**Background**

Research groups and integrators put sensors, arms and sprayers on small vehicles for yards, greenhouses and campus paths. They need a ready four-wheel-steer mobile robot chassis that positions a payload precisely in tight places. It must drive like a car, move sideways with its body held straight, and turn on the spot.

**Goals**

- Payload 150 kg, at 5.4 km/h.
- Climb and hold a 10° slope laden; cross a 40 mm step.
- Run 4.6 hours laden on one charge (25 km).
- One person changes a spent battery outdoors within 10 minutes.
- Works cost at most €12,000 each, with dedicated tooling under €60,000 in all.

**Constraints**

- 200 a year.
- At most 1,100 mm long, 620 mm wide when driving straight (gates), and 450 mm high to the payload's seat.
- At most 130 kg without payload, for a van's tail lift.
- 48 V system; 3,200 W of motor rating in all.
- Outdoor use, -20 to 50 °C, IP44 to IEC 60529.
- Existing payload frames stand on two lines 320 mm apart and are held by slide-in nuts for slot 8 of the 30-series aluminium profiles.
- Payloads draw up to 15 A each at 24 V and 12 V, and talk over CAN.
- An emergency stop must remove drive torque and hold the vehicle without relying on software.

The maker is a mid-sized machine builder with turning, milling, welding, press-brake and coating shops. Its regular suppliers cover forging, sand, die and investment casting, extrusion, plastic and rubber moulding, thermoforming, spinning, laser cutting, gears, springs, printed parts and electronics.

**Design reasoning**

## What each corner must carry

I plan for 115 kg empty and 265 kg laden.

- Wheel load: 265 × 9.81 / 4 = 650 N laden, 282 N empty.
- 10° slope: 2,600 N × sin 10° / 4 × 0.125 m = 14 N m a wheel.
- Turning a standing wheel: at most 0.8 × 650 N × 0.042 m (half the tyre's width) = 22 N m.
- Pushing against a wall, laden: grip limits the wheels to 0.8 × 2,600 N = 2.1 kN, perhaps on one bumper tip.

Sideways travel needs wheels at 90°. Turning on the spot needs atan(600/450) = 53°. So each wheel steers ±90°, with hard stops at 95°.

## Fitting four turning circles into 1,100 mm

Each wheel turns about a vertical axis through its tyre's centre, which keeps steering torque low. Wheelbase is 600 mm and track 450 mm. Between the turning circles hangs the battery bay, 286 mm long. Between left and right wheels only a 176 mm wide spine remains: at full spring travel a steered tyre comes within about 5 mm of it, and the motor's end within about 3 mm.

The bumper bars start 135 mm beyond the axles, about 3 mm clear of the motors, and are 45 mm deep with their safety edges. Length is 600 + 2 × (135 + 45) = 960 mm.

| Choice | Option | Verdict |
|---|---|---|
| Steering drive | Motor upright on the spindle | 148 mm of gearmotor on a bearing whose top is at 319 mm reaches 467 mm: too high |
| | **Motor flat, bevel pair** | A 60 mm frame fits the 69 mm deep bay and leaves the spindle hollow |
| Wheel drive | Direct-drive hub motor | 24 times the torque of a 76 × 48 mm stator; even at 190 mm diameter about 180 mm long |
| | **Small motor, 25:1 planetary set** | Fits inside the axle |
| Springing | Sliding pillar | 52 mm between tyre and floor has no room for guide and travel |
| | **Swing arm with coil-over** | Stands beside the tyre |
| Battery bay covers | Injection-moulded | A large tool for 400 pieces a year |
| | **Vacuum-formed** | One simple tool serves both sides |

## Torque at the two driven axes

| Axis | Needs | Has |
|---|---|---|
| Steering | 22 N m | 22 N m × 2 less bevel loss = 40 N m rated |
| Wheel | 14 N m on the slope | 1.9 N m × 25 less loss = 45 N m rated, 90 peak |
| Parking brake | 14 N m | 2 N m × 25 = 50 N m |

Four 600 W wheel motors and four 200 W steering motors make the 3,200 W.

The wheel's loads bypass the steering gears through a crossed-roller ring, 50 × 80 × 13 mm. Peak traction of 90 / 0.125 = 720 N acts 312 mm below it: 225 N m against 670 N m static capacity. The pinion has its own double-row bearing, so the gearhead's shaft carries torque alone.

## A suspension that turns with the wheel

A crown over the tyre carries a 12 mm plate leg, and the swing arm pivots on its foot. The arm's pivot end tops out at 120 mm, so it steers under the spine at 122 mm. The spring gives 14.6 N/mm; the shock moves 1.75 times as far as the wheel, so the wheel sees 14.6 × 1.75² = 45 N/mm. Payload sinks it by 368 / 45 = 8 mm. The wheel drops 5 mm and rises 18 mm from the empty position. At full rise the tyre is 4 mm below the crown's screw heads.

## Materials and processes at 200 a year

| Pieces | Material | Process and what it asks |
|---|---|---|
| Frame sheets | S235, 2 to 6 mm | Laser, bend, weld; clinch nuts where sheet is too thin to tap |
| Axle plates | S355, 6 mm | Laser; seats bored after welding, so weld distortion doesn't move them |
| Bumper bars | S355 tube | Sawn and drilled |
| Crown, leg, arm | S355 | Milled or laser-cut, welded |
| Deck, hatch, end covers | 5052 | Laser, bend or roll |
| Steering housing, lid, motor plate | 6061 | Milled; a casting would still need its bearing seats machined |
| Axle tube, end shield, hub | 6061 | Turned; second sides in soft jaws, so that the seats line up |
| Hub cover | 7075 | Turned, broached |
| Spindle, pivot pin | 42CrMo4 | Turned |
| Rotor shaft, locknut | C45 | Turned |
| Rims | A356 | Gravity die-cast, turned |
| Tyres | Natural rubber | Moulded; grooves open sideways to release |
| Guards | ABS | Milled from plate, no tool |
| Bay covers | ASA | Vacuum-formed |
| Payload rails | 6063 | Extruded with slot 8, sawn |

A steel deck of the same 3 mm would weigh 12 kg instead of 4, and use up much of the room under 130 kg. The four corners share their pieces, so most corner pieces run at 800 a year.

Motors, gears, bearings, brakes, dampers, drives, battery and switchgear are bought.

## Power, stop and the cable through the spindle

The 48 V, 27 Ah pack feeds a fuse, a contactor and four two-channel drives, one a corner. Choppers burn braking energy when the pack is full or too cold to charge. Two converters supply the payload, and an electronic breaker guards its 24 V outlet.

One contact of the stop button opens the contactor. The other removes the 24 V that enables the drives and holds the brakes open, so the springs close them without software.

One 9 mm hybrid cable serves each wheel. A free 530 mm loop takes the steering's twist; the cable then runs down the hollow spindle to a plug on the motor. Limited steering makes slip rings needless.

Foam tape, sealed seams, grommets and membrane vents shut the electronics bay.

## Assembly and service

1. Weld the frame, bore the steering seats, seal and coat.
2. Build the steering units on the bench; lower them in and screw them from below.
3. Hang the legs, bolt on arms with motors, thread the cables, fit hubs and wheels.
4. Fit electronics, bumpers, deck, rails and guards.
5. Slide in the pack from the left and close its cover.

Two cover screws and two thumb screws free the battery. Eight deck screws give access to the fuses, and the rails stay on the deck.

## Check against the brief

| Target | Verdict |
|---|---|
| 1,100 × 620 × 450 mm | Met: 960 × 558 × 395 mm |
| 130 kg | To be tested: 115 kg planned, not yet weighed |
| 150 kg payload | To be tested on the welded frame |
| 5.4 km/h | To be tested: 115 rpm × π × 0.25 m = 90.3 m/min = 5.4 km/h, with little in hand for the tyre's squash under load; if it falls short, the drives must allow the motor's rated 3,000 rpm, 120 at the wheel |
| 10° slope | Met: 14 N m needed, 45 N m rated, 50 N m braked |
| 40 mm step | To be tested: with the other pair pushing at 45 N m a wheel, the climbing pair needs about 29 N m each |
| Sideways, on the spot | Missed until the enabling switch's circuit is worked out: the wheels reach ±90°, but may turn that far only at a creep and with this switch held |
| 4.6 h | Missed if the payload draws its full 540 W throughout, which alone empties the pack in 2.4 h. That draw takes 540 × 4.6 = 2,484 Wh before any driving, and the bay has no room for a second pack. To be tested with a smaller draw: 1,296 Wh allows 282 W on average, payload included. Question to the buyer: what average payload power must the 4.6 h include? |
| 10-minute battery change | To be tested |
| IP44, -20 to 50 °C | To be tested |
| 48 V, 3,200 W | Met: 48 V pack; 4 × 600 + 4 × 200 = 3,200 W |
| Payload fixing, CAN | Met: slot 8 rails at 320 mm; CAN socket at the rear |
| Payload power | Enough by the ratings, but not shown in the shut bay at 50 °C: the converters must be tested there, and get a heat plate if they cut back. A 15 A fuse carries only about 0.75 × 15 = 11 A for long, and one of 15 / 0.75 = 20 A may never blow behind a 20 A converter. So an electronic breaker set to 16 A guards the 24 V outlet; with controller and brakes that makes 16 + 0.6 + 1.3 = 17.9 A of the converter's 20 A. Socket, leads and 12 V converter are rated 20 A for the 15 A asked |
| Stop without software | To be tested; two separate channels, but the steering has no brake, so only friction then holds its angle; if that slips on the slope, the steering motors need brakes |
| Cost and tooling | Not costed, so quotes must be gathered for both limits; served by the laser-cut frame, formed covers, stock gears and shared corners |

Still open:

- The leg's toe is 53 mm above the ground empty, but 35 mm at full spring travel, so a stone between the wheels can strike it. The leg and its screws must be worked out for that blow.
- The wheel's 90 N m peak exceeds the gear set's 50 N m rating; the drives must cap it at 50 N m unless the gear maker confirms a higher peak.
- The bumper bar yields at 2.2 kN on one tip, barely above the 2.1 kN case, so its 3 mm wall must become thicker.
- Wheels turned sideways widen the vehicle to about 700 mm. No safety edge runs ahead of them, so they can crush a foot or leg: sideways travel and turning on the spot must creep, and only while someone who sees the wheels holds a safety-rated radio enabling switch, which stops the drives when let go. Neither then works unattended.
- The pack has no heater and can't charge below 0 °C. Question to the buyer: can it always charge indoors? If not, it needs a heater.

The model below doesn't have the enabling switch's receiver yet. Its contacts belong in the line that enables the drives, but must be bridged while the wheels steer like a car's, or nothing would drive unattended. What bridges them must read all four steering angles as safely as the switch itself works. That circuit has to be worked out before release, and the buyer's answer on payload power must be known by then, as it decides whether the pack is large enough.

design.py (build123d, millimetres) builds the pieces and their assembly, and ends with product, the parts list, where each made piece names the folder of its shop programs. Its other words: bodies: what moves as one, the first standing still; joins: how the copies of a body hold; joints: a tree, each at 0 in the pose drawn; stops: copies that meet at the end of a range; loops: pins that close a linkage; couples: gears, screws, belts and cables; rolls: how it runs on the floor; springs: their two ends; cables: drawn only; order: each copy with the way it comes from, and how far; show: about six seconds of the product at work; along: threaded on before the wire is fixed; carries: the load of its use; yearly: how many are made in a year; spec: the ratings, loads, sizes and flows of such a product; drives: what moves each axis; tools: tool points with their payload. Part 1 of 4:

FILE: design.py
"""Four-wheel-steer mobile robot chassis: four steered, sprung and driven wheels under a payload deck.


The rear is +x, the robot's left is -y. At each corner u points to the nearer end, v outboard."""
from functools import cache
from math import atan2, cos, degrees, hypot, radians, sin, sqrt, tan

from build123d import *


# ---------------------------------------------------------------- main sizes
WHEELBASE, TRACK, TYRE_R = 600, 450, 125
AXLE_X, AXLE_Y = WHEELBASE / 2, TRACK / 2
CORNERS = {"front left": (-1, -1), "front right": (-1, 1), "rear left": (1, -1), "rear right": (1, 1)}
BELLY_Z, FLOOR_Z, FLOOR_TOP, DECK_Z = 122, 302, 308, 380
DECK_Y = 256
PITCH = {3: 0.5, 4: 0.7, 5: 0.8, 6: 1, 8: 1.25, 12: 1.75}
CLEAR = {3: 3.4, 4: 4.5, 5: 5.5, 6: 6.6, 8: 9}
CLINCH_HOLE = {4: 5.4, 5: 6.4, 6: 8.7}  # self-clinching nuts, where the sheet is too thin to tap
WAVE_T = 0.5

# ---------------------------------------------------------------- frame
PLATE_T, THIN_T, COVER_T, DECK_T = 3, 2, 2, 3
AXLE_PLATE_T = FLOOR_TOP - FLOOR_Z
AXLE_PLATE_X = (230, 411)
AXLE_EAR = (36, 47)  # half width, reach past the steering axis
AXLE_WINDOW = (5, 110, 150)  # centre, length and width of the opening into the spine
WALL_X = 395
CROSS_X = (83, 250)  # deck screws and crossmembers
CROSS_FLANGE, CROSS_SCREW, RAIL_NUT_ROOM = 23, 14, 10
CROSS_WINDOWS, CROSS_WINDOW, CROSS_WINDOW_Z = (-210, -105, 0, 105, 210), (64, 33), 346  # cable ways
DECK_SCREW_Y = 189
BAY_X, BAY_Y, BAY_FLOOR_Z = 143, 229, 146
SPINE_X, SPINE_Y, SPINE_END_T = 363, 88, 6
SIDE_OUTLINE = [(426, 387, 14), (435, 338, 3), (420, FLOOR_Z, 0), (134, FLOOR_Z, 0), (134, 270, 6)]
POCKET_H = 51  # a welded pocket on each ear shuts the side plate's window round the steering housing
LAMP_LEAD, STRIP_LEAD, LEAD_D, LEAD = (384, 353), (120, 324), 8, 2.5  # sealed holes and the leads in them
BAY_INSIDE, BATTERY_PLAY = BAY_X - THIN_T, 1.5
RUNNER_T, RUNNER_FLARE = 6, (11, 40)  # the flare's width and length
KEEPER, GUIDE, ANGLE_T, GUIDE_Y = 20, 25, 3, (-200, 180)  # steel angles over the pack
KEEPER_L = 2 * BAY_INSIDE

# ---------------------------------------------------------------- covers
NOSE = [(413, DECK_Z), (428, 327), (414, 305)]
NOSE_R = 4
DECK_GAP, DECK_GASKET = 2, (820, 3, 4)  # the deck squeezes a foam tape by a third, at its edges and on both end walls
HATCH, HATCH_T, HATCH_S, HATCH_OPENING = (184, 39), 1, 29.5, (150, 33)
KNOB_Y, KNOB_S = 85, 42
STRIP, STRIP_S = (196, 4), 15
BUTTON_X, BUTTON_Y, BUTTON_D = 358, 226, 22  # 22 mm panel holes, IEC 60947-5-1
COLLAR_X, COLLAR_D, COLLAR_THREAD, COLLAR_BORE = 370, 32, 30, 25
RAIL_Y, RAIL_L, RAIL_W, RAIL_H = 160, 720, 40, 15
RAIL_SLOT = [(4.1, 15), (4.1, 13), (8, 13), (8, 8), (5, 5)]  # slot 8 of the 30-series aluminium profiles, for their slide-in nuts
RAIL_SINK = (8, 2.3)  # the screws' heads lie under the slot's floor
RAIL_CORE_Y, RAIL_CORE_D = 12.5, 5
RAIL_CAP_L, RAIL_PEG_L = 28, 10
GUARD_Y, GUARD_T, GUARD_TOP, GUARD_CHAMFER, GUARD_TOP_CHAMFER = DECK_Y + PLATE_T, 16, 393, 10, 7
GUARD_OUTLINE = [(431, GUARD_TOP, 18), (441, 337, 0), (424, FLOOR_Z, 0), (162, FLOOR_Z, 4), (149, 253, 0)]
GUARD_SCREWS = [(s * x, z) for s in (-1, 1) for x, z in ((350, 338), (171, 368), (122, 283))]
GUARD_SINK = (12, 8)
GUARD_POCKET = (76, 62, 13.5)  # room for the frame's pocket
GUARD_GROOVE = (10, 8)  # lamp lead
LAMP_AT, LAMP, LAMP_SEAT = (432, 353), (34, 6), 4
LAMP_LEAN = degrees(atan2(GUARD_OUTLINE[1][0] - GUARD_OUTLINE[0][0], GUARD_OUTLINE[0][1] - GUARD_OUTLINE[1][1]))
BAY_COVER_T = 3
BAY_CURVE = [(232, 145), (251, 192), (GUARD_Y - 0.5, 250)]  # outer face: y, z
BAY_COVER_OUTLINE = [(138, 262, 5), (138, 301, 0), (165, 301, 0), (165, 265, 100), (154, 190, 100), (143, 145, 0), (143, 132, 3)]
BAY_RECESS = (78, 53, 216, 12, 20)  # half widths below and above, top, corner radius, draft
BAY_SCREW = (134, 138)
END_FOOT_Z, END_KNEE_Z, END_ANGLE, END_LEAD, END_R = 154, 168, 28, 5, 261
END_OUTLINE = [(137, FLOOR_Z - 0.3), (137, 240), (89, 193), (89, END_FOOT_Z), (46, END_FOOT_Z), (46, 146)]
END_TAB_Y, END_TAB_W, END_SLOT_W = 60, 30, 2.5
END_SCREW = (38, 152)
END_RIB_Z = (174, 236)
BUMPER_Z, BUMPER_L, BUMPER_X, BUMPER_TIP = 140.5, 550, 435, 480
BAR, BAR_T, BAR_R = 25, 3, 4
STAY, STAY_T, STAY_Y = 25, 2, 62
PLUG_T, FLANGE_T = 2, 4
BUMPER_SCREWS = [(s * y, z) for s in (-1, 1) for y, z in ((38, 136), (81.5, 140))]

# ---------------------------------------------------------------- steering
STEER_RANGE, STEER_STOP = 90, 95
RING = (50, 80, 13)  # crossed-roller ring RB5013: it bears 670 N m at rest, and the wheel's peak torque asks 225
RING_Z = FLOOR_TOP - 2
STEER_SEAL = (55, 72, 5)
HOUSING_GAP = 0.5  # the housing bears on the ring alone, so its screws clamp the ring whatever the ring's width and the plate's coat
HOUSING_Z, LID_Z, UPRIGHT_TOP = FLOOR_TOP + HOUSING_GAP, 335, 376
HOUSING_R, HOUSING_WING, UPRIGHT_W, UPRIGHT_V = 44, (53, 26), 40, (-58, -42)
HOUSING_SCREW_R, HOUSING_SCREWS, HOUSING_DOWEL = 47, (-25, 0, 25, 155, 180, 205), (30, -36)
GEAR_ROOM_D, HOUSING_LIP = 83, (72, 2.5)
PINION_Z, MOTOR_PILOT_D, MOTOR_PCD = 346, 40, 52
PINION_BEARING, PINION_BEARING_V, PINION_WAY_D = (25, 47, 16), -60, 44.2  # 3005, double row
MOTOR_PLATE, MOTOR_PLATE_SCREW, MOTOR_SINK = (80, 60, 10), (35, 20), (10, 5)
BEVEL_M, BEVEL_TEETH, PINION_TEETH, BEVEL_FACE = 2, 40, 20, 14
GEARHEAD_RATIO = 40
LID_T, LID_HOLE_D = 5, 31
HOOD, HOOD_WALL = (54, 20, 37), 2.5  # over the pinion: width, length, height
SPINDLE_Z, SPINDLE_BORE, SPINDLE_D, SPINDLE_PCD = 291, 20, 30, 38
SPINDLE_SCREWS = (0, 45, 135, 180, 225, 315)
GEAR_TOP, GEAR_PCD, MAGNET_Z = 327, 40, 341
DOWEL = (6, 14)
STOP, STOP_R = (12, 24, 8), 50
SPINDLE_PLUG_Z = 305

# ---------------------------------------------------------------- leg, arm and shock
CROWN_W, CROWN_OUT, CROWN_Z, CROWN_STEP_Z, CROWN_TOP = 42, 35, 278, 293, 300
CROWN_STOP_V = (STOP[0] / 2 - CROWN_W * cos(radians(STEER_STOP))) / sin(radians(STEER_STOP))
CROWN_TAPER = (28, -20)  # half width at the leg and where it begins: room for the shock's nut
CROWN_SLOT, CROWN_GROOVE = (14, 27), 5  # the way of the wheel's cable and its plug
LEG_V, LEG_T, LEG_CLEARANCE = -52, 12, 53
LEG_FACE = LEG_V + LEG_T / 2
LEG_OUTLINE = [(-42, CROWN_STEP_Z, 2), (53, CROWN_STEP_Z, 5), (53, 269, 10), (18, 269, 6), (16, 235, 30), (-60, 170, 45), (-56, 95, 20), (-34, LEG_CLEARANCE, 6),
               (-64, LEG_CLEARANCE, 20), (-115, 89, 20), (-108, 180, 60), (-42, 258, 30)]
LEG_CABLE_Z, LEG_CABLE_HOLE, WHEEL_CABLE = 274, 17, 9
PIVOT = (-95, 100)  # as far from the axle as lets the arm steer under the spine
ARM_V, ARM_T, ARM_R, ARM_PIVOT_R, ARM_EYE_R = -87, 10, 52, 20, 12
ARM_NECK = (-15, 35)  # the limb to the pivot starts from a circle this far under the axle, of this radius
ARM_RANGE = (-3, 11)  # unladen it rides at 0: the wheel drops 5 and rises 18
PIN_D, BUSH, BOSS_D, BOSS_L = 20, (23, 30, 15, 1.5), 32, 48.6  # bush: outside, flange, length, flange thickness
PIN_COLLAR, PIN_BORE, PIN_WASHER = (34, 3), 12.2, (13, 37, 3)
PIN_END = ARM_V - BOSS_L / 2 - BUSH[3] - 0.2
SHOCK_V, EYE_TOP, EYE_LOW = -70, (41, 281), (68, 133)
SHOCK_L = hypot(EYE_TOP[0] - EYE_LOW[0], EYE_TOP[1] - EYE_LOW[1])
EYE_R, EYE_W, EYE_BORE, EYE_SPAN = 11, 13.6, 12, 24
SPRING_D, SPRING_WIRE, SPRING_COILS = 43, 4.5, 5
SPRING_SEAT, SPRING_L, SPRING_PRELOAD = 55, 76, 1.5  # the preload is what is left with the wheel hanging
ROD_D, PISTON_Z, PISTON_H, BUMP_H = 8, 68, 4, 10

# ---------------------------------------------------------------- wheel drive, along v
WHEEL_RATIO = 25
TUBE_END, TUBE_FLANGE_R, MOTOR_SCREW_R = -77, ARM_R, 45.5
STATOR = (46, 76, -70, -22)  # bore, outside, from, to
ROTOR = (15, 45, -64, -28)
SMALL_BEARING, SMALL_BEARING_V = (12, 28, 8), (-84, -16)  # 6001
HUB_BEARING, HUB_BEARING_V = (75, 95, 10), (-14, 16)  # 6815
HUB_SEAL = (85, 95, 6)
GEAR_SET_D, GEAR_SET_V, GEAR_SCREW_R, GEAR_HEX = 64, -6, 26, 19
TUBE_TIP, SHAFT_END, HOLDER_END = 33.5, -106, -115
MAGNET, HOLDER_D, SPIGOT_L = (6, 3), 9, 5
ARM_IN, ARM_OUT = ARM_V - ARM_T / 2, ARM_V + ARM_T / 2
BRAKE_D, BRAKE_L, BRAKE_SCREW_R = 52, 20, 22
LEAD_HOLE = (29.5, 6)
BRAKE_FACE_R, SHIELD_RELIEF = 34, 1  # the shield's pilot ends short of the arm's face, so that the motor's cover clamps the arm
COVER_D, COVER_BORE, COVER_END, COVER_T_END = 80, 70, -126, 2.5
INLET_V, INLET_FLAT, INLET_D, INLET_STUB, INLET_SPOT_D = -109, 38.5, 16, 4, 22  # the motor's socket
MOTOR_PLUG = (13, 15.5, 26)  # thread, outside, end: it passes the spindle, the crown and the leg

# ---------------------------------------------------------------- hub, rim and tyre
HUB_D, HUB_BACK, HUB_FLANGE_V, HUB_FACE = 114, -21, 22, 39
HUB_SCREW_R, HUB_SCREWS = 52.5, 12
CAP_D, CAP_V, CAP_T, CAP_SCREW_R, CAP_SCREWS = 96, 50, 4, 34.5, 12
O_RING_V, O_RING_GROOVE = 36.5, (92.7, 2)  # for 92 x 1.5
CAP_GROOVE = (32.5, 2.5, 1.15)  # middle diameter, width and depth, for 30 x 1.5 round the hexagon
HUB_NUT_D, NUT_H, NUT_SLOT, HUB_NUT_SLOT_H = 85, 7, (5, 2), 3.5
RIM_R, RIM_W, RIM_T, RIM_SCREW_R, RIM_SCREWS = 100, 82, 5, 68, 8
RIM_LIP = (102, 3)
TYRE_W, TREAD, SIDEWALL_R = 84, (36, 120.5), 103
GROOVES, GROOVE_W, GROOVE_FLOOR = 20, 11, [(118, 10), (112, 25), (104.5, 35)]

# ---------------------------------------------------------------- electrics
BATTERY = (250, 400, 100)
BATTERY_SCREW = (80, -213)
HEAT_PLATE, DRIVE_AT, DRIVE_HOLES, CHOPPER_HOLES = (128, 480, 4), (165, 150), (45, 70), (40, 62)
DEVICES = {"fuse": (-35, -150, 0, 36), "contactor": (35, -150, 0, 31), "block": (0, -80, 52, 0),
           "24 V": (-37, -5, 0, 43), "12 V": (37, -5, 0, 43), "breaker": (0, 59.5, 30, 0), "receiver": (0, 215, 30, 0)}  # x, y, and half the spacing of its two screws
FEED_HOLE, ANTENNA_HOLE, ANTENNA_Z = (0, -211, 30), (0, 240), 190
MAIN, FEED_WAYS = 9, [(-7, 3), (7, 3), (0, -6)]  # the 25 mm2 cores, and where both and the pack's CAN lead pass the grommet
CONTROLLER, CONTROLLER_Y, CONTROLLER_HOLES = (120, 80), 115, (55, 35)
SENSOR, SENSOR_EDGE, SENSOR_HOLE, SENSOR_R = (30, 18), 3.5, (11.5, 6), 22.5  # the chip is the board's origin
BOARD_T, SPACER_L = 1.6, 6
SOCKET_Y, SOCKET_Z, SOCKET_D, SOCKET_L = (-45, 0, 45), 351, 20, 13

UP, DOWN = (Align.CENTER, Align.CENTER, Align.MIN), (Align.CENTER, Align.CENTER, Align.MAX)


# ================================================================ modelling helpers
def both_sides(half):
    """A whole outline from its half on the +x side."""
    return half + [(-p[0], *p[1:]) for p in reversed(half)]


def four(x, y):
    return [(a * x, b * y) for a in (-1, 1) for b in (-1, 1)]


def polar(r, angles):
    return [(r * cos(radians(a)), r * sin(radians(a))) for a in angles]


def circle(r, count, start=0):
    return polar(r, [start + 360 * k / count for k in range(count)])


def lifted(points, z):
    return [(x, y, z) for x, y in points]


def outline(points, plane=Plane.XY):
    """A sketch through corners (x, y) or (x, y, radius)."""
    with BuildSketch() as sketch:
        with BuildLine():
            Polyline([p[:2] for p in points], close=True)
        make_face()
        for x, y, *r in points:
            if r and r[0]:
                fillet(sketch.vertices().sort_by_distance((x, y, 0))[0], r[0])
    return plane * sketch.sketch


def chamfered(points):
    """A turned contour (r, z) in which a third number is the chamfer at that corner."""
    out = []
    for k, (r, z, *c) in enumerate(points):
        if not c:
            out.append((r, z))
            continue
        for other in (points[k - 1], points[(k + 1) % len(points)]):
            length = hypot(other[0] - r, other[1] - z)
            out.append((r + (other[0] - r) * c[0] / length, z + (other[1] - z) * c[0] / length))
    return out


def half_section(points):
    return outline(chamfered(points), Plane.XZ)


def band(points, thickness, radius, plane):
    """The section of bent sheet: points are the corners of its outer face, radius is the inner one."""
    with BuildSketch() as sketch:
        with BuildLine():
            FilletPolyline(points, radius=radius + thickness)
            offset(amount=thickness, side=Side.RIGHT)
        make_face()
    return plane * sketch.sketch


@cache
def drilled(d, depth, thread=0, thread_depth=0):
    """What a drill, and a tap after it, take out below z = 0."""
    mouth = [(thread / 2, 0), (thread / 2, -thread_depth), (d / 2, -thread_depth)] if thread else [(d / 2, 0)]
    with BuildPart() as hole:
        revolve(half_section([(0, 0), *mouth, (d / 2, -depth), (0, -depth - 0.3 * d)]), Axis.Z)
    return hole.part


def tapped(d, depth):
    """A blind thread, drilled three pitches deeper."""
    return drilled(d - PITCH[d], depth + 3 * PITCH[d], d, depth)


def under(points, z):
    """Places on a face that looks down."""
    return [Location((x, y, z), (180, 0, 0)) for x, y in points]


def nose_plane(face, s, side=1):
    """On the outside of the deck's sloped (0) or tucked-in (1) end face, s down from its upper corner; z points out."""
    (x0, z0), (x1, z1) = NOSE[face:face + 2]
    along = Vector(side * (x1 - x0), 0, z1 - z0).normalized()
    return Plane(Vector(side * x0, 0, z0) + along * s, (0, side, 0), along.cross(Vector(0, side, 0)))


# ================================================================ welded frame
END_FACE_X = SPINE_X + SPINE_END_T
END_ROLL = (END_FACE_X + COVER_T + END_LEAD * sin(radians(END_ANGLE)), END_KNEE_Z + END_LEAD * cos(radians(END_ANGLE)))
END_CENTRE = (END_ROLL[0] - END_R * cos(radians(END_ANGLE)), END_ROLL[1] + END_R * sin(radians(END_ANGLE)))
END_TOP_X = END_CENTRE[0] + END_R
HOUSING_HOLES = polar(HOUSING_SCREW_R, HOUSING_SCREWS)
SEATS = [(0, s * AXLE_Y) for s in (-1, 1)]
SEAT_SCREWS = [(s * x, s * (AXLE_Y + y)) for s in (-1, 1) for x, y in HOUSING_HOLES]
SEAT_DOWELS = [(s * HOUSING_DOWEL[0], s * (AXLE_Y + HOUSING_DOWEL[1])) for s in (-1, 1)]
LEAD_IN, DOWEL_SLIP, DOWEL_PRESS = 0.4, DOWEL[0] + 0.07, DOWEL[0] - 0.02
END_SLOTS = [(END_TOP_X - COVER_T / 2 - AXLE_X, s * END_TAB_Y) for s in (-1, 1)]
END_SLOT_L = END_TAB_W + 4


def make_axle_blank():
    """The axle plate as it leaves the laser, without its bores."""
    with BuildPart() as plate:
        with BuildSketch():
            with Locations((sum(AXLE_PLATE_X) / 2 - AXLE_X, 0)):
                Rectangle(AXLE_PLATE_X[1] - AXLE_PLATE_X[0], 2 * DECK_Y)
            RectangleRounded(2 * AXLE_EAR[0], 2 * (AXLE_Y + AXLE_EAR[1]), 2 * THIN_T)
            with Locations((AXLE_WINDOW[0], 0)):
                RectangleRounded(*AXLE_WINDOW[1:], 20, mode=Mode.SUBTRACT)
        extrude(amount=AXLE_PLATE_T)
    return plate.part


def make_axle_plate():
    """Carries two steering units; each bore takes a lip seal and pilots the crossed-roller ring."""
    with BuildPart() as plate:
        add(make_axle_blank())
        with Locations(lifted(SEATS, AXLE_PLATE_T)):
            CounterBoreHole(STEER_SEAL[1] / 2, RING[1] / 2, FLOOR_TOP - RING_Z)
        rims = plate.edges().filter_by(GeomType.CIRCLE)
        chamfer([e for e in rims if (round(2 * e.radius), round(e.center().Z)) in ((RING[1], AXLE_PLATE_T), (STEER_SEAL[1], 0))], LEAD_IN)
        with Locations(under(SEAT_SCREWS, 0)):
            CounterSinkHole(CLEAR[6] / 2, 1.12 * 6, counter_sink_angle=90)
        with Locations(SEAT_DOWELS):
            Hole(DOWEL_SLIP / 2)
        with BuildSketch():
            with Locations(END_SLOTS):
                SlotOverall(END_SLOT_L, END_SLOT_W, rotation=90)
        extrude(amount=AXLE_PLATE_T, mode=Mode.SUBTRACT)
    return plate.part


def make_steering_stop():
    """Flat bar under the axle plate; the step in the crown meets it past each end of the steering range"""
    with BuildPart() as stop:
        Box(*STOP)
    return stop.part


POCKET_REACH = AXLE_Y + AXLE_EAR[1] - DECK_Y
POCKET_SECTION = [(-AXLE_EAR[0], 0), (-AXLE_EAR[0], POCKET_REACH), (AXLE_EAR[0], POCKET_REACH), (AXLE_EAR[0], 0)]
SIDE_WINDOW = (2 * AXLE_EAR[0], AXLE_PLATE_T + POCKET_H + THIN_T)


def make_pocket_wall():
    """Stands on the axle plate's ear, round the steering housing"""
    with BuildPart() as wall:
        extrude(band(POCKET_SECTION, THIN_T, THIN_T, Plane.XY), POCKET_H, dir=(0, 0, 1))
    return wall.part


def make_pocket_roof():
    with BuildPart() as roof:
        extrude(outline(both_sides([(AXLE_EAR[0], POCKET_REACH, 2 * THIN_T), (AXLE_EAR[0], 0)])), THIN_T, dir=(0, 0, 1))
    return roof.part


HEAT_HOLES = [(x, s * DRIVE_AT[1] + y) for s in (-1, 1) for x, y in four(*DRIVE_HOLES)] + four(*CHOPPER_HOLES)
DRIVE_SCREWS = [(s * DRIVE_AT[0] + x, y) for s in (-1, 1) for x, y in HEAT_HOLES]
DEVICE_SCREWS = [(x + s * dx, y + s * dy) for x, y, dx, dy in DEVICES.values() for s in (-1, 1)]
CONTROLLER_SCREWS = [(x, CONTROLLER_Y + y) for x, y in four(*CONTROLLER_HOLES)]


def make_centre_floor():
    with BuildPart() as floor:
        Box(2 * AXLE_PLATE_X[0], 2 * DECK_Y, PLATE_T, align=UP)
        with Locations(FEED_HOLE[:2]):
            Hole(FEED_HOLE[2] / 2)
        with Locations(ANTENNA_HOLE):
            Hole(LEAD_D / 2)
        with Locations(DRIVE_SCREWS + DEVICE_SCREWS):
            Hole(CLINCH_HOLE[4] / 2)
        with Locations(CONTROLLER_SCREWS):
            Hole(3 / 2)
    return floor.part


LAMP_LEADS = [(s * LAMP_LEAD[0], LAMP_LEAD[1]) for s in (-1, 1)]


def make_side_plate():
    with BuildPart() as plate:
        with BuildSketch():
            add(outline(both_sides(SIDE_OUTLINE)))
            with Locations((-AXLE_X, FLOOR_Z), (AXLE_X, FLOOR_Z)):
                Rectangle(SIDE_WINDOW[0], 2 * SIDE_WINDOW[1], mode=Mode.SUBTRACT)
        extrude(amount=PLATE_T)
        with Locations(GUARD_SCREWS):
            Hole(CLINCH_HOLE[5] / 2)
        with Locations(LAMP_LEADS):
            Hole(LEAD_D / 2)
    return plate.part


CROSS_H = DECK_Z - DECK_T - FLOOR_TOP
CROSS_SECTION = [(0, 0), (0, CROSS_H), (CROSS_FLANGE, CROSS_H)]
CROSS_HOLES = [(DECK_SCREW_Y, CLINCH_HOLE[5]), (RAIL_Y, RAIL_NUT_ROOM)]
WALL_H = CROSS_H - DECK_GAP


def make_crossmember():
    """A bent angle between the side plates; its flange carries the deck and the rails."""
    with BuildPart() as member:
        extrude(band(CROSS_SECTION, PLATE_T, PLATE_T, Plane.XZ), DECK_Y, both=True)
        with BuildSketch(Plane.YZ):
            with Locations([(y, CROSS_WINDOW_Z - FLOOR_TOP) for y in CROSS_WINDOWS]):
                RectangleRounded(*CROSS_WINDOW, 10)
        extrude(amount=PLATE_T, mode=Mode.SUBTRACT)
        for y, d in CROSS_HOLES:
            with Locations((CROSS_SCREW, -y), (CROSS_SCREW, y)):
                Hole(d / 2)
    return member.part


def make_front_wall():
    with BuildPart() as wall:
        with BuildSketch():
            Rectangle(2 * DECK_Y, WALL_H, align=(Align.CENTER, Align.MIN))
            with Locations((STRIP_LEAD[0], STRIP_LEAD[1] - FLOOR_TOP)):
                Circle(LEAD_D / 2, mode=Mode.SUBTRACT)
        extrude(amount=PLATE_T)
    return wall.part


def make_socket_wall():
    with BuildPart() as wall:
        add(make_front_wall())
        with Locations([(y, SOCKET_Z - FLOOR_TOP) for y in SOCKET_Y]):
            Hole(SOCKET_D / 2 + 0.2)
    return wall.part


def bay_section(inset, top, bottom):
    """Everything inboard of the bay cover's outer face moved in by inset: x is y, y is height."""
    (y0, z0), (y1, z1), (y2, z2) = BAY_CURVE
    with BuildSketch() as sketch:
        with BuildLine():
            Polyline((0, bottom), (y0 - inset, bottom), (y0 - inset, z0 + inset / 4))
            ThreePointArc((y0 - inset, z0 + inset / 4), (y1 - inset * 0.96, z1 + inset / 4), (y2 - inset, z2))
            Polyline((y2 - inset, z2), (y2 - inset, top), (0, top), (0, bottom))
        make_face()
    return sketch.sketch


def make_bay_wall():
    with BuildPart() as wall:
        with BuildSketch():
            add(bay_section(BAY_COVER_T + 0.6, FLOOR_TOP - PLATE_T, BELLY_Z))
            mirror(about=Plane.YZ)
        extrude(amount=THIN_T)
    return wall.part


BAY_FLOOR_SECTION = [(-BAY_Y, BELLY_Z), (-BAY_Y, BAY_FLOOR_Z), (BAY_Y, BAY_FLOOR_Z), (BAY_Y, BELLY_Z)]
BATTERY_SCREWS = [(s * BATTERY_SCREW[0], BATTERY_SCREW[1]) for s in (-1, 1)]


def make_bay_floor():
    with BuildPart() as floor:
        extrude(band(BAY_FLOOR_SECTION, THIN_T, THIN_T, Plane.YZ), BAY_INSIDE, both=True)
        with Locations(Plane.XZ):
            with Locations([(s * BAY_SCREW[0], BAY_SCREW[1]) for s in (-1, 1)]):
                Hole(CLINCH_HOLE[4] / 2, BAY_Y + 1)
        with Locations(lifted(BATTERY_SCREWS, BAY_FLOOR_Z)):
            Hole(CLINCH_HOLE[6] / 2, THIN_T + 1)
    return floor.part


RUNNER_X, RUNNER_Y = BATTERY[0] / 2 + BATTERY_PLAY, (2 * THIN_T - BAY_Y, BATTERY[1] / 2)
RUNNER_OUTLINE = [(BAY_INSIDE, RUNNER_Y[0]), (BAY_INSIDE, RUNNER_Y[1]), (RUNNER_X, RUNNER_Y[1]), (RUNNER_X, RUNNER_Y[0] + RUNNER_FLARE[1], 30), (RUNNER_X + RUNNER_FLARE[0], RUNNER_Y[0])]
GUIDE_L, GUIDE_BEVEL = GUIDE_Y[1] - GUIDE_Y[0], 45


def make_battery_runner():
    """The pack slides on the bay's floor between two of these, which flare out to the bay's lip"""
    with BuildPart() as runner:
        extrude(outline(RUNNER_OUTLINE), RUNNER_T / 2, both=True)
    return runner.part


def angle_section(leg):
    return outline([(0, 0), (leg, 0), (leg, ANGLE_T), (ANGLE_T, ANGLE_T), (ANGLE_T, leg), (0, leg)])


def make_battery_keeper():
    """Steel angle across the bay: the pack's far end stops under it and can't jump"""
    with BuildPart() as keeper:
        extrude(angle_section(KEEPER), KEEPER_L / 2, both=True)
    return keeper.part


def make_battery_guide():
    """Steel angle along a bay wall, over the pack, which so can't tip while it is drawn out. Its slanted ends lead the pack in"""
    with BuildPart() as guide:
        extrude(angle_section(GUIDE), GUIDE_L, both=True)
        for s in (-1, 1):
            split(bisect_by=Plane((0, 0, s * GUIDE_L / 2), z_dir=(0, -tan(radians(GUIDE_BEVEL)), s)), keep=Keep.BOTTOM)
    return guide.part


SPINE_DRAIN = (250, 6)


def make_spine_side():
    """A wall of the narrow keel between the wheels: x along the robot, y the height."""
    top = FLOOR_TOP - PLATE_T
    with BuildPart() as side:
        extrude(outline([(BAY_X, BELLY_Z), (SPINE_X, BELLY_Z), (SPINE_X, FLOOR_Z), (AXLE_PLATE_X[0], FLOOR_Z), (AXLE_PLATE_X[0], top), (BAY_X, top)]), THIN_T / 2, both=True)
    return side.part


def make_spine_floor():
    with BuildPart() as floor:
        with Locations(((BAY_X + SPINE_X) / 2, 0)):
            Box(SPINE_X - BAY_X, 2 * (SPINE_Y - THIN_T), THIN_T, align=UP)
        with Locations((SPINE_DRAIN[0], 0)):
            Hole(SPINE_DRAIN[1] / 2)
    return floor.part


END_SCREWS = [(s * END_SCREW[0], END_SCREW[1]) for s in (-1, 1)]
EDGE_LEAD = (STAY_Y, BUMPER_Z)  # the safety edge's lead runs inside one stay


def make_spine_end():
    with BuildPart() as plate:
        extrude(outline(both_sides([(SPINE_Y, FLOOR_Z), (SPINE_Y, BELLY_Z, 2)])), SPINE_END_T, dir=(0, 0, 1))
        with Locations(BUMPER_SCREWS):
            Hole(6 / 2)
        with Locations(END_SCREWS):
            Hole(4 / 2)
        with Locations(EDGE_LEAD):
            Hole(LEAD_D / 2)
    return plate.part


# ================================================================ bumpers
STAY_L = BUMPER_X - END_FACE_X - FLANGE_T
BAR_L = BUMPER_L - 2 * PLUG_T
KEY_HOLE_D = 7  # a driver passes through the bar before the rubber goes on
BAR_HOLES = [(z - BUMPER_Z, -y) for y, z in (*BUMPER_SCREWS, EDGE_LEAD)]
RUBBER_SECTION, RUBBER_WALL = [(0, 11), (3, 11), (3, BAR / 2)], 2.5


def make_bumper_flange():
    top = BUMPER_Z + STAY / 2
    with BuildPart() as flange:
        extrude(outline(both_sides([(47, 145), (47, top + 0.5), (SPINE_Y + 2, top + 0.5, 3), (SPINE_Y + 2, BELLY_Z, 4)])), FLANGE_T, dir=(0, 0, 1))
        with Locations(BUMPER_SCREWS):
            Hole(CLEAR[6] / 2)
        with Locations(EDGE_LEAD):
            Hole(LEAD_D / 2 + 2)
    return flange.part


def make_bumper_stay():
    with BuildPart() as stay:
        with BuildSketch():
            RectangleRounded(STAY, STAY, 3)
            RectangleRounded(STAY - 2 * STAY_T, STAY - 2 * STAY_T, 1, mode=Mode.SUBTRACT)
        extrude(amount=STAY_L)
    return stay.part


def make_bumper_bar():
    with BuildPart() as bar:
        with BuildSketch():
            RectangleRounded(BAR, BAR, BAR_R)
            RectangleRounded(BAR - 2 * BAR_T, BAR - 2 * BAR_T, BAR_R - BAR_T, mode=Mode.SUBTRACT)
        extrude(amount=BAR_L / 2, both=True)
        with Locations([Location((0, *at), (0, 90, 0)) for at in BAR_HOLES]):
            Hole(KEY_HOLE_D / 2, BAR)
    return bar.part


def make_bumper_rubber():
    """A safety edge: a hollow D section with shut ends, whose contact strip closes when it is squeezed."""
    r = BAR / 2
    straight = BUMPER_TIP - BUMPER_X - BAR - r
    with BuildPart() as rubber:
        with BuildSketch():
            with BuildLine():
                Polyline((straight, -r), *[(x, -y) for x, y in reversed(RUBBER_SECTION)], *RUBBER_SECTION, (straight, r))
                ThreePointArc((straight, r), (straight + r, 0), (straight, -r))
            make_face()
        extrude(amount=BUMPER_L / 2, both=True)
        with BuildSketch():
            with Locations((straight, 0)):
                Circle(r - RUBBER_WALL)
                Rectangle(r, BAR, align=(Align.MIN, Align.CENTER), mode=Mode.INTERSECT)
        extrude(amount=BUMPER_L / 2 - RUBBER_WALL, both=True, mode=Mode.SUBTRACT)
        with Locations(Location((1, *BAR_HOLES[-1]), (0, -90, 0))):  # the lead's moulded sleeve passes the bar
            Cylinder(KEY_HOLE_D / 2 - 0.25, BAR + 3, align=UP)
            Cylinder(LEAD / 2, BAR + 3, align=UP, mode=Mode.SUBTRACT)
    return rubber.part


def make_tube_plug():
    """Its gripping ribs are drawn as they lie pressed in the tube"""
    with BuildPart() as plug:
        with BuildSketch():
            RectangleRounded(BAR, BAR, BAR_R)
        extrude(amount=PLUG_T)
        with BuildSketch():
            RectangleRounded(BAR - 2 * BAR_T, BAR - 2 * BAR_T, BAR_R - BAR_T)
        extrude(amount=-12)
    return plug.part


# ================================================================ deck, rails and covers
DECK_SECTION = [(-x, z) for x, z in reversed(NOSE)] + NOSE
DECK_SCREWS = [(a * x, b * DECK_SCREW_Y) for x in CROSS_X for a, b in CORNERS.values()]
RAIL_SCREWS = [(a * x, b * RAIL_Y) for x in CROSS_X for a, b in CORNERS.values()]
DECK_HOLES = [*[(x, y, CLEAR[5] + 0.5) for x, y in DECK_SCREWS], *[(x, y, CLINCH_HOLE[4]) for x, y in RAIL_SCREWS],
              (BUTTON_X, -BUTTON_Y, BUTTON_D + 0.4), (BUTTON_X, BUTTON_Y, BUTTON_D + 0.4), (COLLAR_X, 0, COLLAR_THREAD + 0.4)]


def make_deck_cover():
    with BuildPart() as deck:
        extrude(band(DECK_SECTION, DECK_T, NOSE_R, Plane.XZ), DECK_Y - DECK_GAP, both=True)
        for x, y, d in DECK_HOLES:
            with Locations((x, y, DECK_Z)):
                Hole(d / 2, DECK_T + 1)
        with BuildSketch(nose_plane(0, HATCH_S)):
            RectangleRounded(*HATCH_OPENING, 4)
        with BuildSketch(nose_plane(0, KNOB_S)):
            with Locations((-KNOB_Y, 0), (KNOB_Y, 0)):
                Circle(CLINCH_HOLE[4] / 2)
        with BuildSketch(nose_plane(1, STRIP_S), nose_plane(1, STRIP_S, -1)):
            SlotOverall(STRIP[0] + 0.6, STRIP[1] + 0.6)
        extrude(amount=-DECK_T, mode=Mode.SUBTRACT)
    return deck.part


def make_hatch():
    with BuildPart() as hatch:
        with BuildSketch():
            RectangleRounded(*HATCH, 3)
        extrude(amount=HATCH_T)
        with Locations([(s * KNOB_Y, HATCH_S - KNOB_S) for s in (-1, 1)]):
            Hole(CLEAR[4] / 2)
    return hatch.part


def rail_section():
    with BuildSketch() as sketch:
        add(outline(both_sides([*RAIL_SLOT[::-1], (RAIL_W / 2, RAIL_H, 1.5), (RAIL_W / 2, 0, 0.5)])))
        with Locations((-RAIL_CORE_Y, RAIL_H / 2), (RAIL_CORE_Y, RAIL_H / 2)):
            Circle(RAIL_CORE_D / 2, mode=Mode.SUBTRACT)
    return sketch.sketch


RAIL_HOLES = [(s * x, 0) for x in CROSS_X for s in (-1, 1)]


def make_rail():
    with BuildPart() as rail:
        extrude(Plane.YZ * rail_section(), RAIL_L / 2, both=True)
        with Locations(lifted(RAIL_HOLES, RAIL_SLOT[-1][1])):
            CounterBoreHole(CLEAR[4] / 2, RAIL_SINK[0] / 2, RAIL_SINK[1], RAIL_H)
    return rail.part


def make_rail_cap():
    """A hollow wedge whose two soft pegs are squeezed into the rail's cores; it pulls off for slide-in nuts, and leaves the mould along x."""
    wall, draft, r = 2, 0.3, RAIL_CORE_D / 2 + 0.1
    sides = ((0, [(0, draft), (RAIL_CAP_L, 2 * draft), (RAIL_CAP_L, 1.8), (5, RAIL_H - 0.1, 4), (0, RAIL_H)], Mode.ADD),
             (wall, [(0, wall), (21, wall + draft), (21, 3.5), (4.5, RAIL_H - wall - 0.1, 2), (0, RAIL_H - wall)], Mode.SUBTRACT))
    with BuildPart() as cap:
        for inset, side, mode in sides:
            half = RAIL_W / 2 - inset
            with BuildPart(mode=mode):
                extrude(outline(side, Plane.XZ), half, both=True)
                extrude(outline([(0, -half), (RAIL_CAP_L, draft - half), (RAIL_CAP_L, half - draft), (0, half)]), RAIL_H, dir=(0, 0, 1), mode=Mode.INTERSECT)
        with Locations((RAIL_CAP_L + 14, 0)):
            Hole(17, RAIL_H)
        with BuildPart() as pegs:
            with BuildSketch(Plane.YZ.offset(-RAIL_PEG_L)):
                with Locations((-RAIL_CORE_Y, RAIL_H / 2), (RAIL_CORE_Y, RAIL_H / 2)):
                    Circle(r)
            extrude(amount=RAIL_CAP_L + RAIL_PEG_L, taper=-0.5)
            chamfer(pegs.edges().group_by(Axis.X)[0], 0.6)
            extrude(outline([(-RAIL_PEG_L, 0), (21, 0), (21, 4.6), (5, RAIL_H - 1.2), (-RAIL_PEG_L, RAIL_H)], Plane.XZ), RAIL_W, both=True, mode=Mode.INTERSECT)
    return cap.part


COLLAR_PROFILE = [(COLLAR_BORE / 2, -10, 0.5), (COLLAR_THREAD / 2, -10, 1), (COLLAR_THREAD / 2, 0), (COLLAR_D / 2 + 3, 0), (COLLAR_D / 2 + 3, 1.5),
                  (COLLAR_D / 2, 1.5), (COLLAR_D / 2, 9, 0.5), (COLLAR_BORE / 2, 9, 0.5)]
COLLAR_RELIEF = (COLLAR_THREAD - 2, -2.5, 0)


def relief(d, start, end, outside):
    """A groove of diameter d, to be taken from a shaft."""
    return half_section([(d / 2, start), (outside / 2 + 1, start), (outside / 2 + 1, end), (d / 2, end)])


def make_cable_collar():
    with BuildPart() as collar:
        revolve(half_section(COLLAR_PROFILE), Axis.Z)
        revolve(relief(*COLLAR_RELIEF, COLLAR_THREAD), Axis.Z, mode=Mode.SUBTRACT)
    return collar.part


def guard_chamfer_lines():
    """Where the chamfers leave the guard's edge: round the top and the ends, and round the drop."""
    (x0, z0, r), (x1, z1, _), (x2, z2, _), (x3, z3, _), (x4, z4, _) = GUARD_OUTLINE
    lift, run = GUARD_CHAMFER - GUARD_TOP_CHAMFER, 20
    around = [(x0 - lift * (x1 - x0) / (z0 - z1), z0 + lift, r + lift), (x1, z1), (x2 - run * (x1 - x2) / (z1 - z2), z2 - run)]
    drop = [(x3 + run * (x3 - x4) / (z3 - z4), z3 + run), (x4, z4)]
    return both_sides(around), both_sides(drop)


LAMPS = [(s * LAMP_AT[0], LAMP_AT[1], 90 + s * LAMP_LEAN) for s in (-1, 1)]
GUARD_GROOVES = [(s * (LAMP_AT[0] + LAMP_LEAD[0] - 5) / 2, LAMP_AT[1]) for s in (-1, 1)]
GUARD_GROOVE_L = LAMP_AT[0] - LAMP_LEAD[0] + GUARD_GROOVE[0] / 2


def make_guard():
    """x along the robot, y the height, z outward from the side plate."""
    low = Plane.XY.offset(GUARD_T - GUARD_CHAMFER)
    with BuildPart() as guard:
        extrude(outline(both_sides(GUARD_OUTLINE)), GUARD_T, dir=(0, 0, 1))
        for line, side in zip(guard_chamfer_lines(), (Align.MIN, Align.MAX)):
            with BuildPart(mode=Mode.SUBTRACT):
                with Locations((0, FLOOR_Z, low.origin.Z)):
                    Box(1000, 200, GUARD_CHAMFER, align=(Align.CENTER, side, Align.MIN))
                extrude(outline(line[::-1], low), GUARD_CHAMFER + 1, taper=45, mode=Mode.SUBTRACT)
        with Locations(lifted(GUARD_SCREWS, GUARD_T)):
            CounterBoreHole(CLEAR[5] / 2 + 0.5, GUARD_SINK[0] / 2, GUARD_SINK[1], GUARD_T)
        with BuildSketch(Plane.XY.offset(LAMP_SEAT)):
            for x, z, angle in LAMPS:
                with Locations((x, z)):
                    SlotOverall(*LAMP, rotation=angle)
        extrude(amount=GUARD_T, mode=Mode.SUBTRACT)
        with BuildSketch():
            with Locations((-AXLE_X, FLOOR_Z), (AXLE_X, FLOOR_Z)):
                RectangleRounded(GUARD_POCKET[0], 2 * GUARD_POCKET[1], 6)
        extrude(amount=GUARD_POCKET[2], mode=Mode.SUBTRACT)
        with BuildSketch():
            with Locations(GUARD_GROOVES):
                SlotOverall(GUARD_GROOVE_L, GUARD_GROOVE[0])
        extrude(amount=GUARD_GROOVE[1], mode=Mode.SUBTRACT)
    return guard.part


def make_lamp_lens():
    """x along the slot; its face lies on the guard's chamfer and falls toward -y."""
    height = GUARD_T - LAMP_SEAT - 3.5
    with BuildPart() as lens:
        with BuildSketch():
            SlotOverall(LAMP[0] - 0.4, LAMP[1] - 0.4)
            Rectangle(LAMP[0] - 1.7, LAMP[1], mode=Mode.INTERSECT)  # flat ends leave room for the gate's mark
        extrude(amount=2 * height, taper=0.6)
        split(bisect_by=Plane((0, 0, height), (1, 0, 0), (0, -1, 1)), keep=Keep.BOTTOM)
        Box(20.4, 3.4, 2.2, align=UP, mode=Mode.SUBTRACT)  # for the LED bar
    return lens.part


def bay_recess(grown):
    """The trapezoid recess in the bay cover, or that much larger all round. x along the robot, y the height, z outward."""
    below, above, top, r, draft = BAY_RECESS
    floor, foot, depth = BAY_CURVE[0][0] - grown, BAY_CURVE[0][1] - 30, 40
    slope = (below - above) / (top - BAY_CURVE[0][1])

    def ring(z):
        out = (z - 254) * tan(radians(draft)) + grown / cos(radians(draft))
        wide = out * hypot(1, slope) + 5
        return outline(both_sides([(above + wide - out * slope, top + out, r + out), (above + wide + (top - foot) * slope, foot)]), Plane.XY.offset(z))

    with BuildPart() as recess:
        loft([ring(floor), ring(floor + depth)], ruled=True)
    return recess.part


def bay_form(inset, length, top, bottom):
    """The solid behind the bay cover's outer (inset 0) or inner face."""
    with BuildPart() as form:
        extrude(Plane.ZY * bay_section(inset, top, bottom), length / 2, both=True)
        add(bay_recess(inset), mode=Mode.SUBTRACT)
    return form.part


def make_bay_cover():
    with BuildPart() as cover:
        add(bay_form(0, 400, 310, 125))
        add(bay_form(BAY_COVER_T, 420, 320, 120), mode=Mode.SUBTRACT)
        extrude(outline(both_sides(BAY_COVER_OUTLINE)), 300, dir=(0, 0, 1), mode=Mode.INTERSECT)
        with Locations([(s * BAY_SCREW[0], BAY_SCREW[1], BAY_Y) for s in (-1, 1)]):
            Hole(CLEAR[4] / 2 + 0.5, 10)
    return cover.part


def end_cover_x(z, inset=0):
    """How far out the end cover's rolled face is at height z."""
    return END_CENTRE[0] + sqrt((END_R - inset) ** 2 - (END_CENTRE[1] - z) ** 2)


END_TAB_Z = FLOOR_TOP - 0.5
END_FULL_OUTLINE = both_sides([(END_TAB_Y - END_TAB_W / 2, END_OUTLINE[0][1]), (END_TAB_Y - END_TAB_W / 2, END_TAB_Z),
                               (END_TAB_Y + END_TAB_W / 2, END_TAB_Z), (END_TAB_Y + END_TAB_W / 2, END_OUTLINE[0][1]), *END_OUTLINE])


def end_cover_line():
    """The outer face from its foot up: a straight, a knee, the rolled part and a straight."""
    knee = (END_FACE_X + COVER_T, END_KNEE_Z)
    with BuildLine() as line:
        Polyline((knee[0], END_OUTLINE[-1][1]), knee, END_ROLL)
        RadiusArc(END_ROLL, (END_TOP_X, END_CENTRE[1]), -END_R)
        Line((END_TOP_X, END_CENTRE[1]), (END_TOP_X, END_TAB_Z))
    wire = Wire(line.edges())
    return wire.fillet_2d(COVER_T, [wire.vertices().sort_by_distance(knee)[0]])


def make_end_cover():
    with BuildPart() as cover:
        with BuildSketch(Plane.XZ):
            with BuildLine():
                add(end_cover_line())
                offset(amount=COVER_T, side=Side.LEFT)
            make_face()
        extrude(amount=END_OUTLINE[0][0] + 1, both=True)
        extrude(outline(END_FULL_OUTLINE, Plane.YZ), 450, dir=(1, 0, 0), mode=Mode.INTERSECT)
        with Locations([Location((END_FACE_X, y, z), (0, 90, 0)) for y, z in END_SCREWS]):
            Hole(CLEAR[4] / 2 + 0.25, COVER_T + 1)
    return cover.part


def make_end_cover_rib():
    """Stands on the spine's end and closes the side of the end cover."""
    z0, z1 = END_RIB_Z
    curve = [(end_cover_x(z, COVER_T + 0.4), z) for z in (z0, (z0 + z1) / 2, z1)]
    with BuildPart() as rib:
        with BuildSketch():
            with BuildLine():
                ThreePointArc(*curve)
                Polyline(curve[2], (END_FACE_X, z1), (END_FACE_X, z0), curve[0])
            make_face()
        extrude(amount=COVER_T / 2, both=True)
    return rib.part


# ================================================================ steering unit
RING_TOP = RING_Z + RING[2]
HOUSING_H, UPRIGHT_H, HOUSING_AXIS_Z, RING_DEPTH = (z - HOUSING_Z for z in (LID_Z, UPRIGHT_TOP, PINION_Z, RING_TOP))
HOUSING_BACK_PLANE = Plane((0, UPRIGHT_V[0], HOUSING_AXIS_Z), (1, 0, 0), (0, -1, 0))
MOTOR_SCREWS = circle(MOTOR_PCD / 2, 4, 45)
PLATE_DOWEL, HOUSING_DOWEL_D = (MOTOR_PLATE_SCREW[0], 0), 4.07
PLATE_RECESS = UPRIGHT_V[0] - PINION_BEARING_V
PINION_SEAT = PINION_BEARING[2] - PLATE_RECESS + 0.1
PINION_WAY_L, HOUSING_THREAD = 32, 15
LID_SCREWS = both_sides([(47, 11), (33, -35)])


def housing_outline():
    """A ring with a wing for the screws on each side, and the foot of the upright."""
    (wing_u, wing_v), hollow = HOUSING_WING, 12
    with BuildSketch() as sketch:
        add(outline(both_sides([(wing_u, wing_v, 6), (wing_u, -wing_v, 6), (UPRIGHT_W, -wing_v - 10, hollow), (UPRIGHT_W, UPRIGHT_V[0])])))
        Circle(HOUSING_R)
        fillet([corner for corner in sketch.vertices() if abs(corner.Y - wing_v) < 0.01 and abs(corner.X) < HOUSING_R], hollow)
    return sketch.sketch

def make_steering_housing():
    """Presses the crossed-roller ring into the axle plate, and holds the pinion's bearing square to the spindle."""
    with BuildPart() as housing:
        extrude(housing_outline(), UPRIGHT_H, dir=(0, 0, 1))
        with Locations((0, UPRIGHT_V[1], HOUSING_H)):
            Box(3 * HOUSING_R, 3 * HOUSING_R, UPRIGHT_H, align=(Align.CENTER, Align.MIN, Align.MIN), mode=Mode.SUBTRACT)
        lip = RING_DEPTH + HOUSING_LIP[1]
        revolve(half_section([(0, 0), (RING[1] / 2 + LEAD_IN, 0), (RING[1] / 2, LEAD_IN), (RING[1] / 2, RING_DEPTH), (HOUSING_LIP[0] / 2, RING_DEPTH), (HOUSING_LIP[0] / 2, lip),
                              (GEAR_ROOM_D / 2, lip), (GEAR_ROOM_D / 2, HOUSING_H), (0, HOUSING_H)]), Axis.Z, mode=Mode.SUBTRACT)
        with Locations(under(HOUSING_HOLES, 0)):
            add(tapped(6, HOUSING_THREAD), mode=Mode.SUBTRACT)
        with Locations(under([HOUSING_DOWEL], 0)):
            add(drilled(DOWEL_PRESS, 9), mode=Mode.SUBTRACT)
        with Locations(lifted(LID_SCREWS, HOUSING_H)):
            add(tapped(4, 8.5), mode=Mode.SUBTRACT)
        with Locations(HOUSING_BACK_PLANE):
            Cylinder(PINION_WAY_D / 2, PINION_WAY_L, align=DOWN, mode=Mode.SUBTRACT)
            Cylinder(PINION_BEARING[1] / 2, PINION_SEAT, align=DOWN, mode=Mode.SUBTRACT)
            Cone(PINION_BEARING[1] / 2, PINION_BEARING[1] / 2 + LEAD_IN, LEAD_IN, align=DOWN, mode=Mode.SUBTRACT)
            with Locations(four(*MOTOR_PLATE_SCREW)):
                add(tapped(5, 11.5), mode=Mode.SUBTRACT)
            with Locations((-PLATE_DOWEL[0], PLATE_DOWEL[1])):
                add(drilled(HOUSING_DOWEL_D, 8), mode=Mode.SUBTRACT)
    return housing.part


def make_motor_plate():
    """Its recess pilots on the pinion's bearing and takes its thrust; the narrower bore through it pilots the gearhead."""
    with BuildPart() as plate:
        with BuildSketch():
            RectangleRounded(*MOTOR_PLATE[:2], 3)
        extrude(amount=MOTOR_PLATE[2])
        with Locations((0, 0, MOTOR_PLATE[2])):
            CounterBoreHole(MOTOR_PILOT_D / 2, PINION_BEARING[1] / 2, PLATE_RECESS)
            with Locations(MOTOR_SCREWS):
                CounterBoreHole(CLEAR[5] / 2, MOTOR_SINK[0] / 2, MOTOR_SINK[1])
        with Locations(four(*MOTOR_PLATE_SCREW)):
            Hole(CLEAR[5] / 2)
        with Locations(PLATE_DOWEL):
            Hole(4 / 2 - 0.01)
    return plate.part


LID_SENSOR_HOLES = four(SENSOR_R + SENSOR_HOLE[1], SENSOR_HOLE[0])
LID_BACK, HOOD_FRONT = UPRIGHT_V[1] + 0.2, UPRIGHT_V[1] + HOOD[1]


def lid_outline():
    with BuildSketch() as sketch:
        add(housing_outline())
        with Locations((0, LID_BACK)):
            Rectangle(3 * HOUSING_R, 3 * HOUSING_R, align=(Align.CENTER, Align.MIN), mode=Mode.INTERSECT)
    return sketch.sketch


def hood_outline(inset, back=LID_BACK):
    half = HOOD[0] / 2 - inset
    return outline(both_sides([(half, HOOD_FRONT - inset, 8 - inset), (half, back)]))


def make_steering_lid():
    """Shuts the greased gears in, with a hood over the pinion, and carries the angle sensor on either side."""
    with BuildPart() as lid:
        extrude(lid_outline(), LID_T, dir=(0, 0, 1))
        extrude(hood_outline(0), HOOD[2], dir=(0, 0, 1))
        extrude(hood_outline(HOOD_WALL), HOOD[2] - HOOD_WALL, dir=(0, 0, 1), mode=Mode.SUBTRACT)
        for places, d in (([(0, 0)], LID_HOLE_D), (LID_SCREWS, CLEAR[4]), (LID_SENSOR_HOLES, 3)):
            with Locations(places):
                Hole(d / 2, LID_T)
    return lid.part


MAGNET_RING = (26, 36, 5)
SPINDLE_TOP, GEAR_SEAT_Z = MAGNET_Z + MAGNET_RING[2] + 1, RING_TOP - 0.2  # the bevel wheel bears on the ring alone, and so clamps it
SPINDLE_PROFILE = [(SPINDLE_BORE / 2, SPINDLE_Z, 1), (STEER_SEAL[0] / 2 - 0.01, SPINDLE_Z, 0.8), (STEER_SEAL[0] / 2 - 0.01, RING_Z), (RING[0] / 2, RING_Z),
                   (RING[0] / 2, GEAR_SEAT_Z, 0.5), (SPINDLE_D / 2 - 0.02, GEAR_SEAT_Z), (SPINDLE_D / 2 - 0.02, MAGNET_Z, 0.6), (MAGNET_RING[0] / 2 - 0.03, MAGNET_Z),
                   (MAGNET_RING[0] / 2 - 0.03, SPINDLE_TOP, 0.5), (SPINDLE_BORE / 2, SPINDLE_TOP, 1)]
SPINDLE_HOLES = polar(SPINDLE_PCD / 2, SPINDLE_SCREWS)
SPINDLE_DOWEL = (0, SPINDLE_PCD / 2)
GEAR_DOWEL, *GEAR_SCREWS = circle(GEAR_PCD / 2, 8, 22.5)


def make_spindle():
    """Hollow for the wheel's cable. The crown is screwed and dowelled to its lower face, the bevel wheel to its shoulder."""
    with BuildPart() as spindle:
        revolve(half_section(SPINDLE_PROFILE), Axis.Z)
        with Locations(under(SPINDLE_HOLES, SPINDLE_Z)):
            add(tapped(6, 14), mode=Mode.SUBTRACT)
        with Locations(under([SPINDLE_DOWEL], SPINDLE_Z)):
            add(drilled(4.98, 9), mode=Mode.SUBTRACT)
        with Locations(lifted(GEAR_SCREWS, GEAR_SEAT_Z)):
            add(tapped(5, 9.5), mode=Mode.SUBTRACT)
        with Locations(lifted([GEAR_DOWEL], GEAR_SEAT_Z)):
            add(drilled(DOWEL_PRESS, 8), mode=Mode.SUBTRACT)
    return spindle.part


def bevel_teeth(count, mate, first):
    """Straight bevel teeth on a cone whose apex is the origin and which opens toward -z."""
    angle, cone = atan2(count, mate), BEVEL_M * hypot(count, mate) / 2
    pitch = BEVEL_M * count / 2 / cos(angle)
    base, backlash = pitch * cos(radians(20)), 0.16

    def flank(r):
        pressure = atan2(sqrt(max(r * r - base * base, 0)), base)
        half = (1.571 * BEVEL_M - backlash) / (2 * pitch) + 0.0149 - tan(pressure) + pressure
        return r * cos(half) - pitch, r * sin(half)

    side = [flank(pitch + k * BEVEL_M) for k in (-1.5, -0.9, -0.4, 0, 0.5, 1)]
    element = Vector(sin(angle), 0, -cos(angle))
    with BuildPart() as tooth:
        for size in (1, 1 - BEVEL_FACE / cone):
            with BuildSketch(Plane(element * cone * size, (cos(angle), 0, sin(angle)), element)):
                Polygon([(x * size, y * size) for x, y in [(x, -y) for x, y in side] + side[::-1]], align=None)
        loft(ruled=True)
    return [Rot(0, 0, first + 360 * k / count) * tooth.part for k in range(count)]


def bevel_root(count, mate):
    """The root cone's corners (r, z): heel of the rim, heel, toe."""
    angle, cone = atan2(count, mate), BEVEL_M * hypot(count, mate) / 2
    at = lambda size, depth: (size * (cone * sin(angle) - depth * cos(angle)), -size * (cone * cos(angle) + depth * sin(angle)))
    return at(1.01, 2 * BEVEL_M), at(1.01, 1.25 * BEVEL_M), at(0.99 - BEVEL_FACE / cone, 1.25 * BEVEL_M)


def make_bevel_wheel():
    rim, heel, toe = bevel_root(BEVEL_TEETH, PINION_TEETH)
    back, top, hub_r = RING_TOP - PINION_Z, GEAR_TOP - PINION_Z, 28.5
    with BuildPart() as wheel:
        revolve(half_section([(SPINDLE_D / 2, back, 0.6), (hub_r, back), (hub_r, rim[1]), rim, heel, toe, (toe[0] - 1.5, top), (SPINDLE_D / 2, top)]), Axis.Z)
        add(bevel_teeth(BEVEL_TEETH, PINION_TEETH, -90 + 180 / BEVEL_TEETH))
        for places, d in ((GEAR_SCREWS, CLEAR[5]), ([GEAR_DOWEL], DOWEL_SLIP)):
            with Locations(lifted(places, top)):
                Hole(d / 2, top - back + 1)
    return wheel.part


GEARHEAD_FACE = MOTOR_PLATE[2] - UPRIGHT_V[0]
GEARHEAD_SHAFT, GEARHEAD_COLLAR, GEARHEAD_KEY = (14, 30), 4, (5, 20)


def make_bevel_pinion():
    """Its hub runs in a bearing of its own, so that the gearhead's shaft carries torque alone. Bore and keyway end short of the teeth's toe."""
    rim, heel, toe = bevel_root(PINION_TEETH, BEVEL_TEETH)
    bore, hub_r, shoulder_r = GEARHEAD_SHAFT[0] / 2, PINION_BEARING[0] / 2 + 0.005, 15.5
    end, shoulder, floor = GEARHEAD_COLLAR + 1 - GEARHEAD_FACE, PINION_BEARING_V + PINION_BEARING[2], GEARHEAD_SHAFT[1] + 1 - GEARHEAD_FACE
    with BuildPart() as pinion:
        revolve(half_section([(bore, end, 0.5), (hub_r, end, 0.5), (hub_r, shoulder), (shoulder_r, shoulder), (shoulder_r, rim[1] - 0.5), heel, toe, (0, toe[1]), (0, floor), (bore, floor)]), Axis.Z)
        add(bevel_teeth(PINION_TEETH, BEVEL_TEETH, -90))
        with Locations((0, 0, floor)):
            Box(GEARHEAD_KEY[0], bore + 2.3, GEARHEAD_SHAFT[1], align=(Align.CENTER, Align.MIN, Align.MAX), mode=Mode.SUBTRACT)
    return pinion.part


GEARMOTOR_PLUG = (38, -67)


def make_gearmotor():
    """Frame 60 servo on a planetary gearhead; its face is z = 0."""
    with BuildPart() as motor:
        Cylinder(MOTOR_PILOT_D / 2 - 0.01, 3, align=UP)
        Cylinder(30, 52, align=DOWN)
        with BuildSketch(Plane.XY.offset(-52)) as frame:
            Rectangle(60, 60)
            chamfer(frame.vertices(), 6)
        extrude(amount=-96)
        with Locations((30, 0, GEARMOTOR_PLUG[1])):
            Box(2 * (GEARMOTOR_PLUG[0] - 30), 18, 24)
        with Locations((0, 0, 3)):
            Cylinder(17.1 / 2, 23, align=DOWN, mode=Mode.SUBTRACT)
        with Locations(MOTOR_SCREWS):
            Cylinder(5 / 2, 12, align=DOWN, mode=Mode.SUBTRACT)
    return motor.part


def make_gearmotor_shaft():
    with BuildPart() as shaft:
        Cylinder(GEARHEAD_SHAFT[0] / 2, GEARHEAD_SHAFT[1], align=UP)
        with Locations((0, 0, GEARHEAD_COLLAR)):
            Cylinder(17 / 2, 19.9 + GEARHEAD_COLLAR, align=DOWN)
        with Locations((0, 0, 18)):
            Box(GEARHEAD_KEY[0], GEARHEAD_SHAFT[0] / 2 + 2, GEARHEAD_KEY[1], align=(Align.CENTER, Align.MIN, Align.CENTER))
    return shaft.part


# ================================================================ leg, arm and shock
CROWN_OUTLINE = both_sides([(CROWN_W, CROWN_OUT, 3), (CROWN_W, CROWN_TAPER[1], 10), (CROWN_TAPER[0], LEG_FACE)])
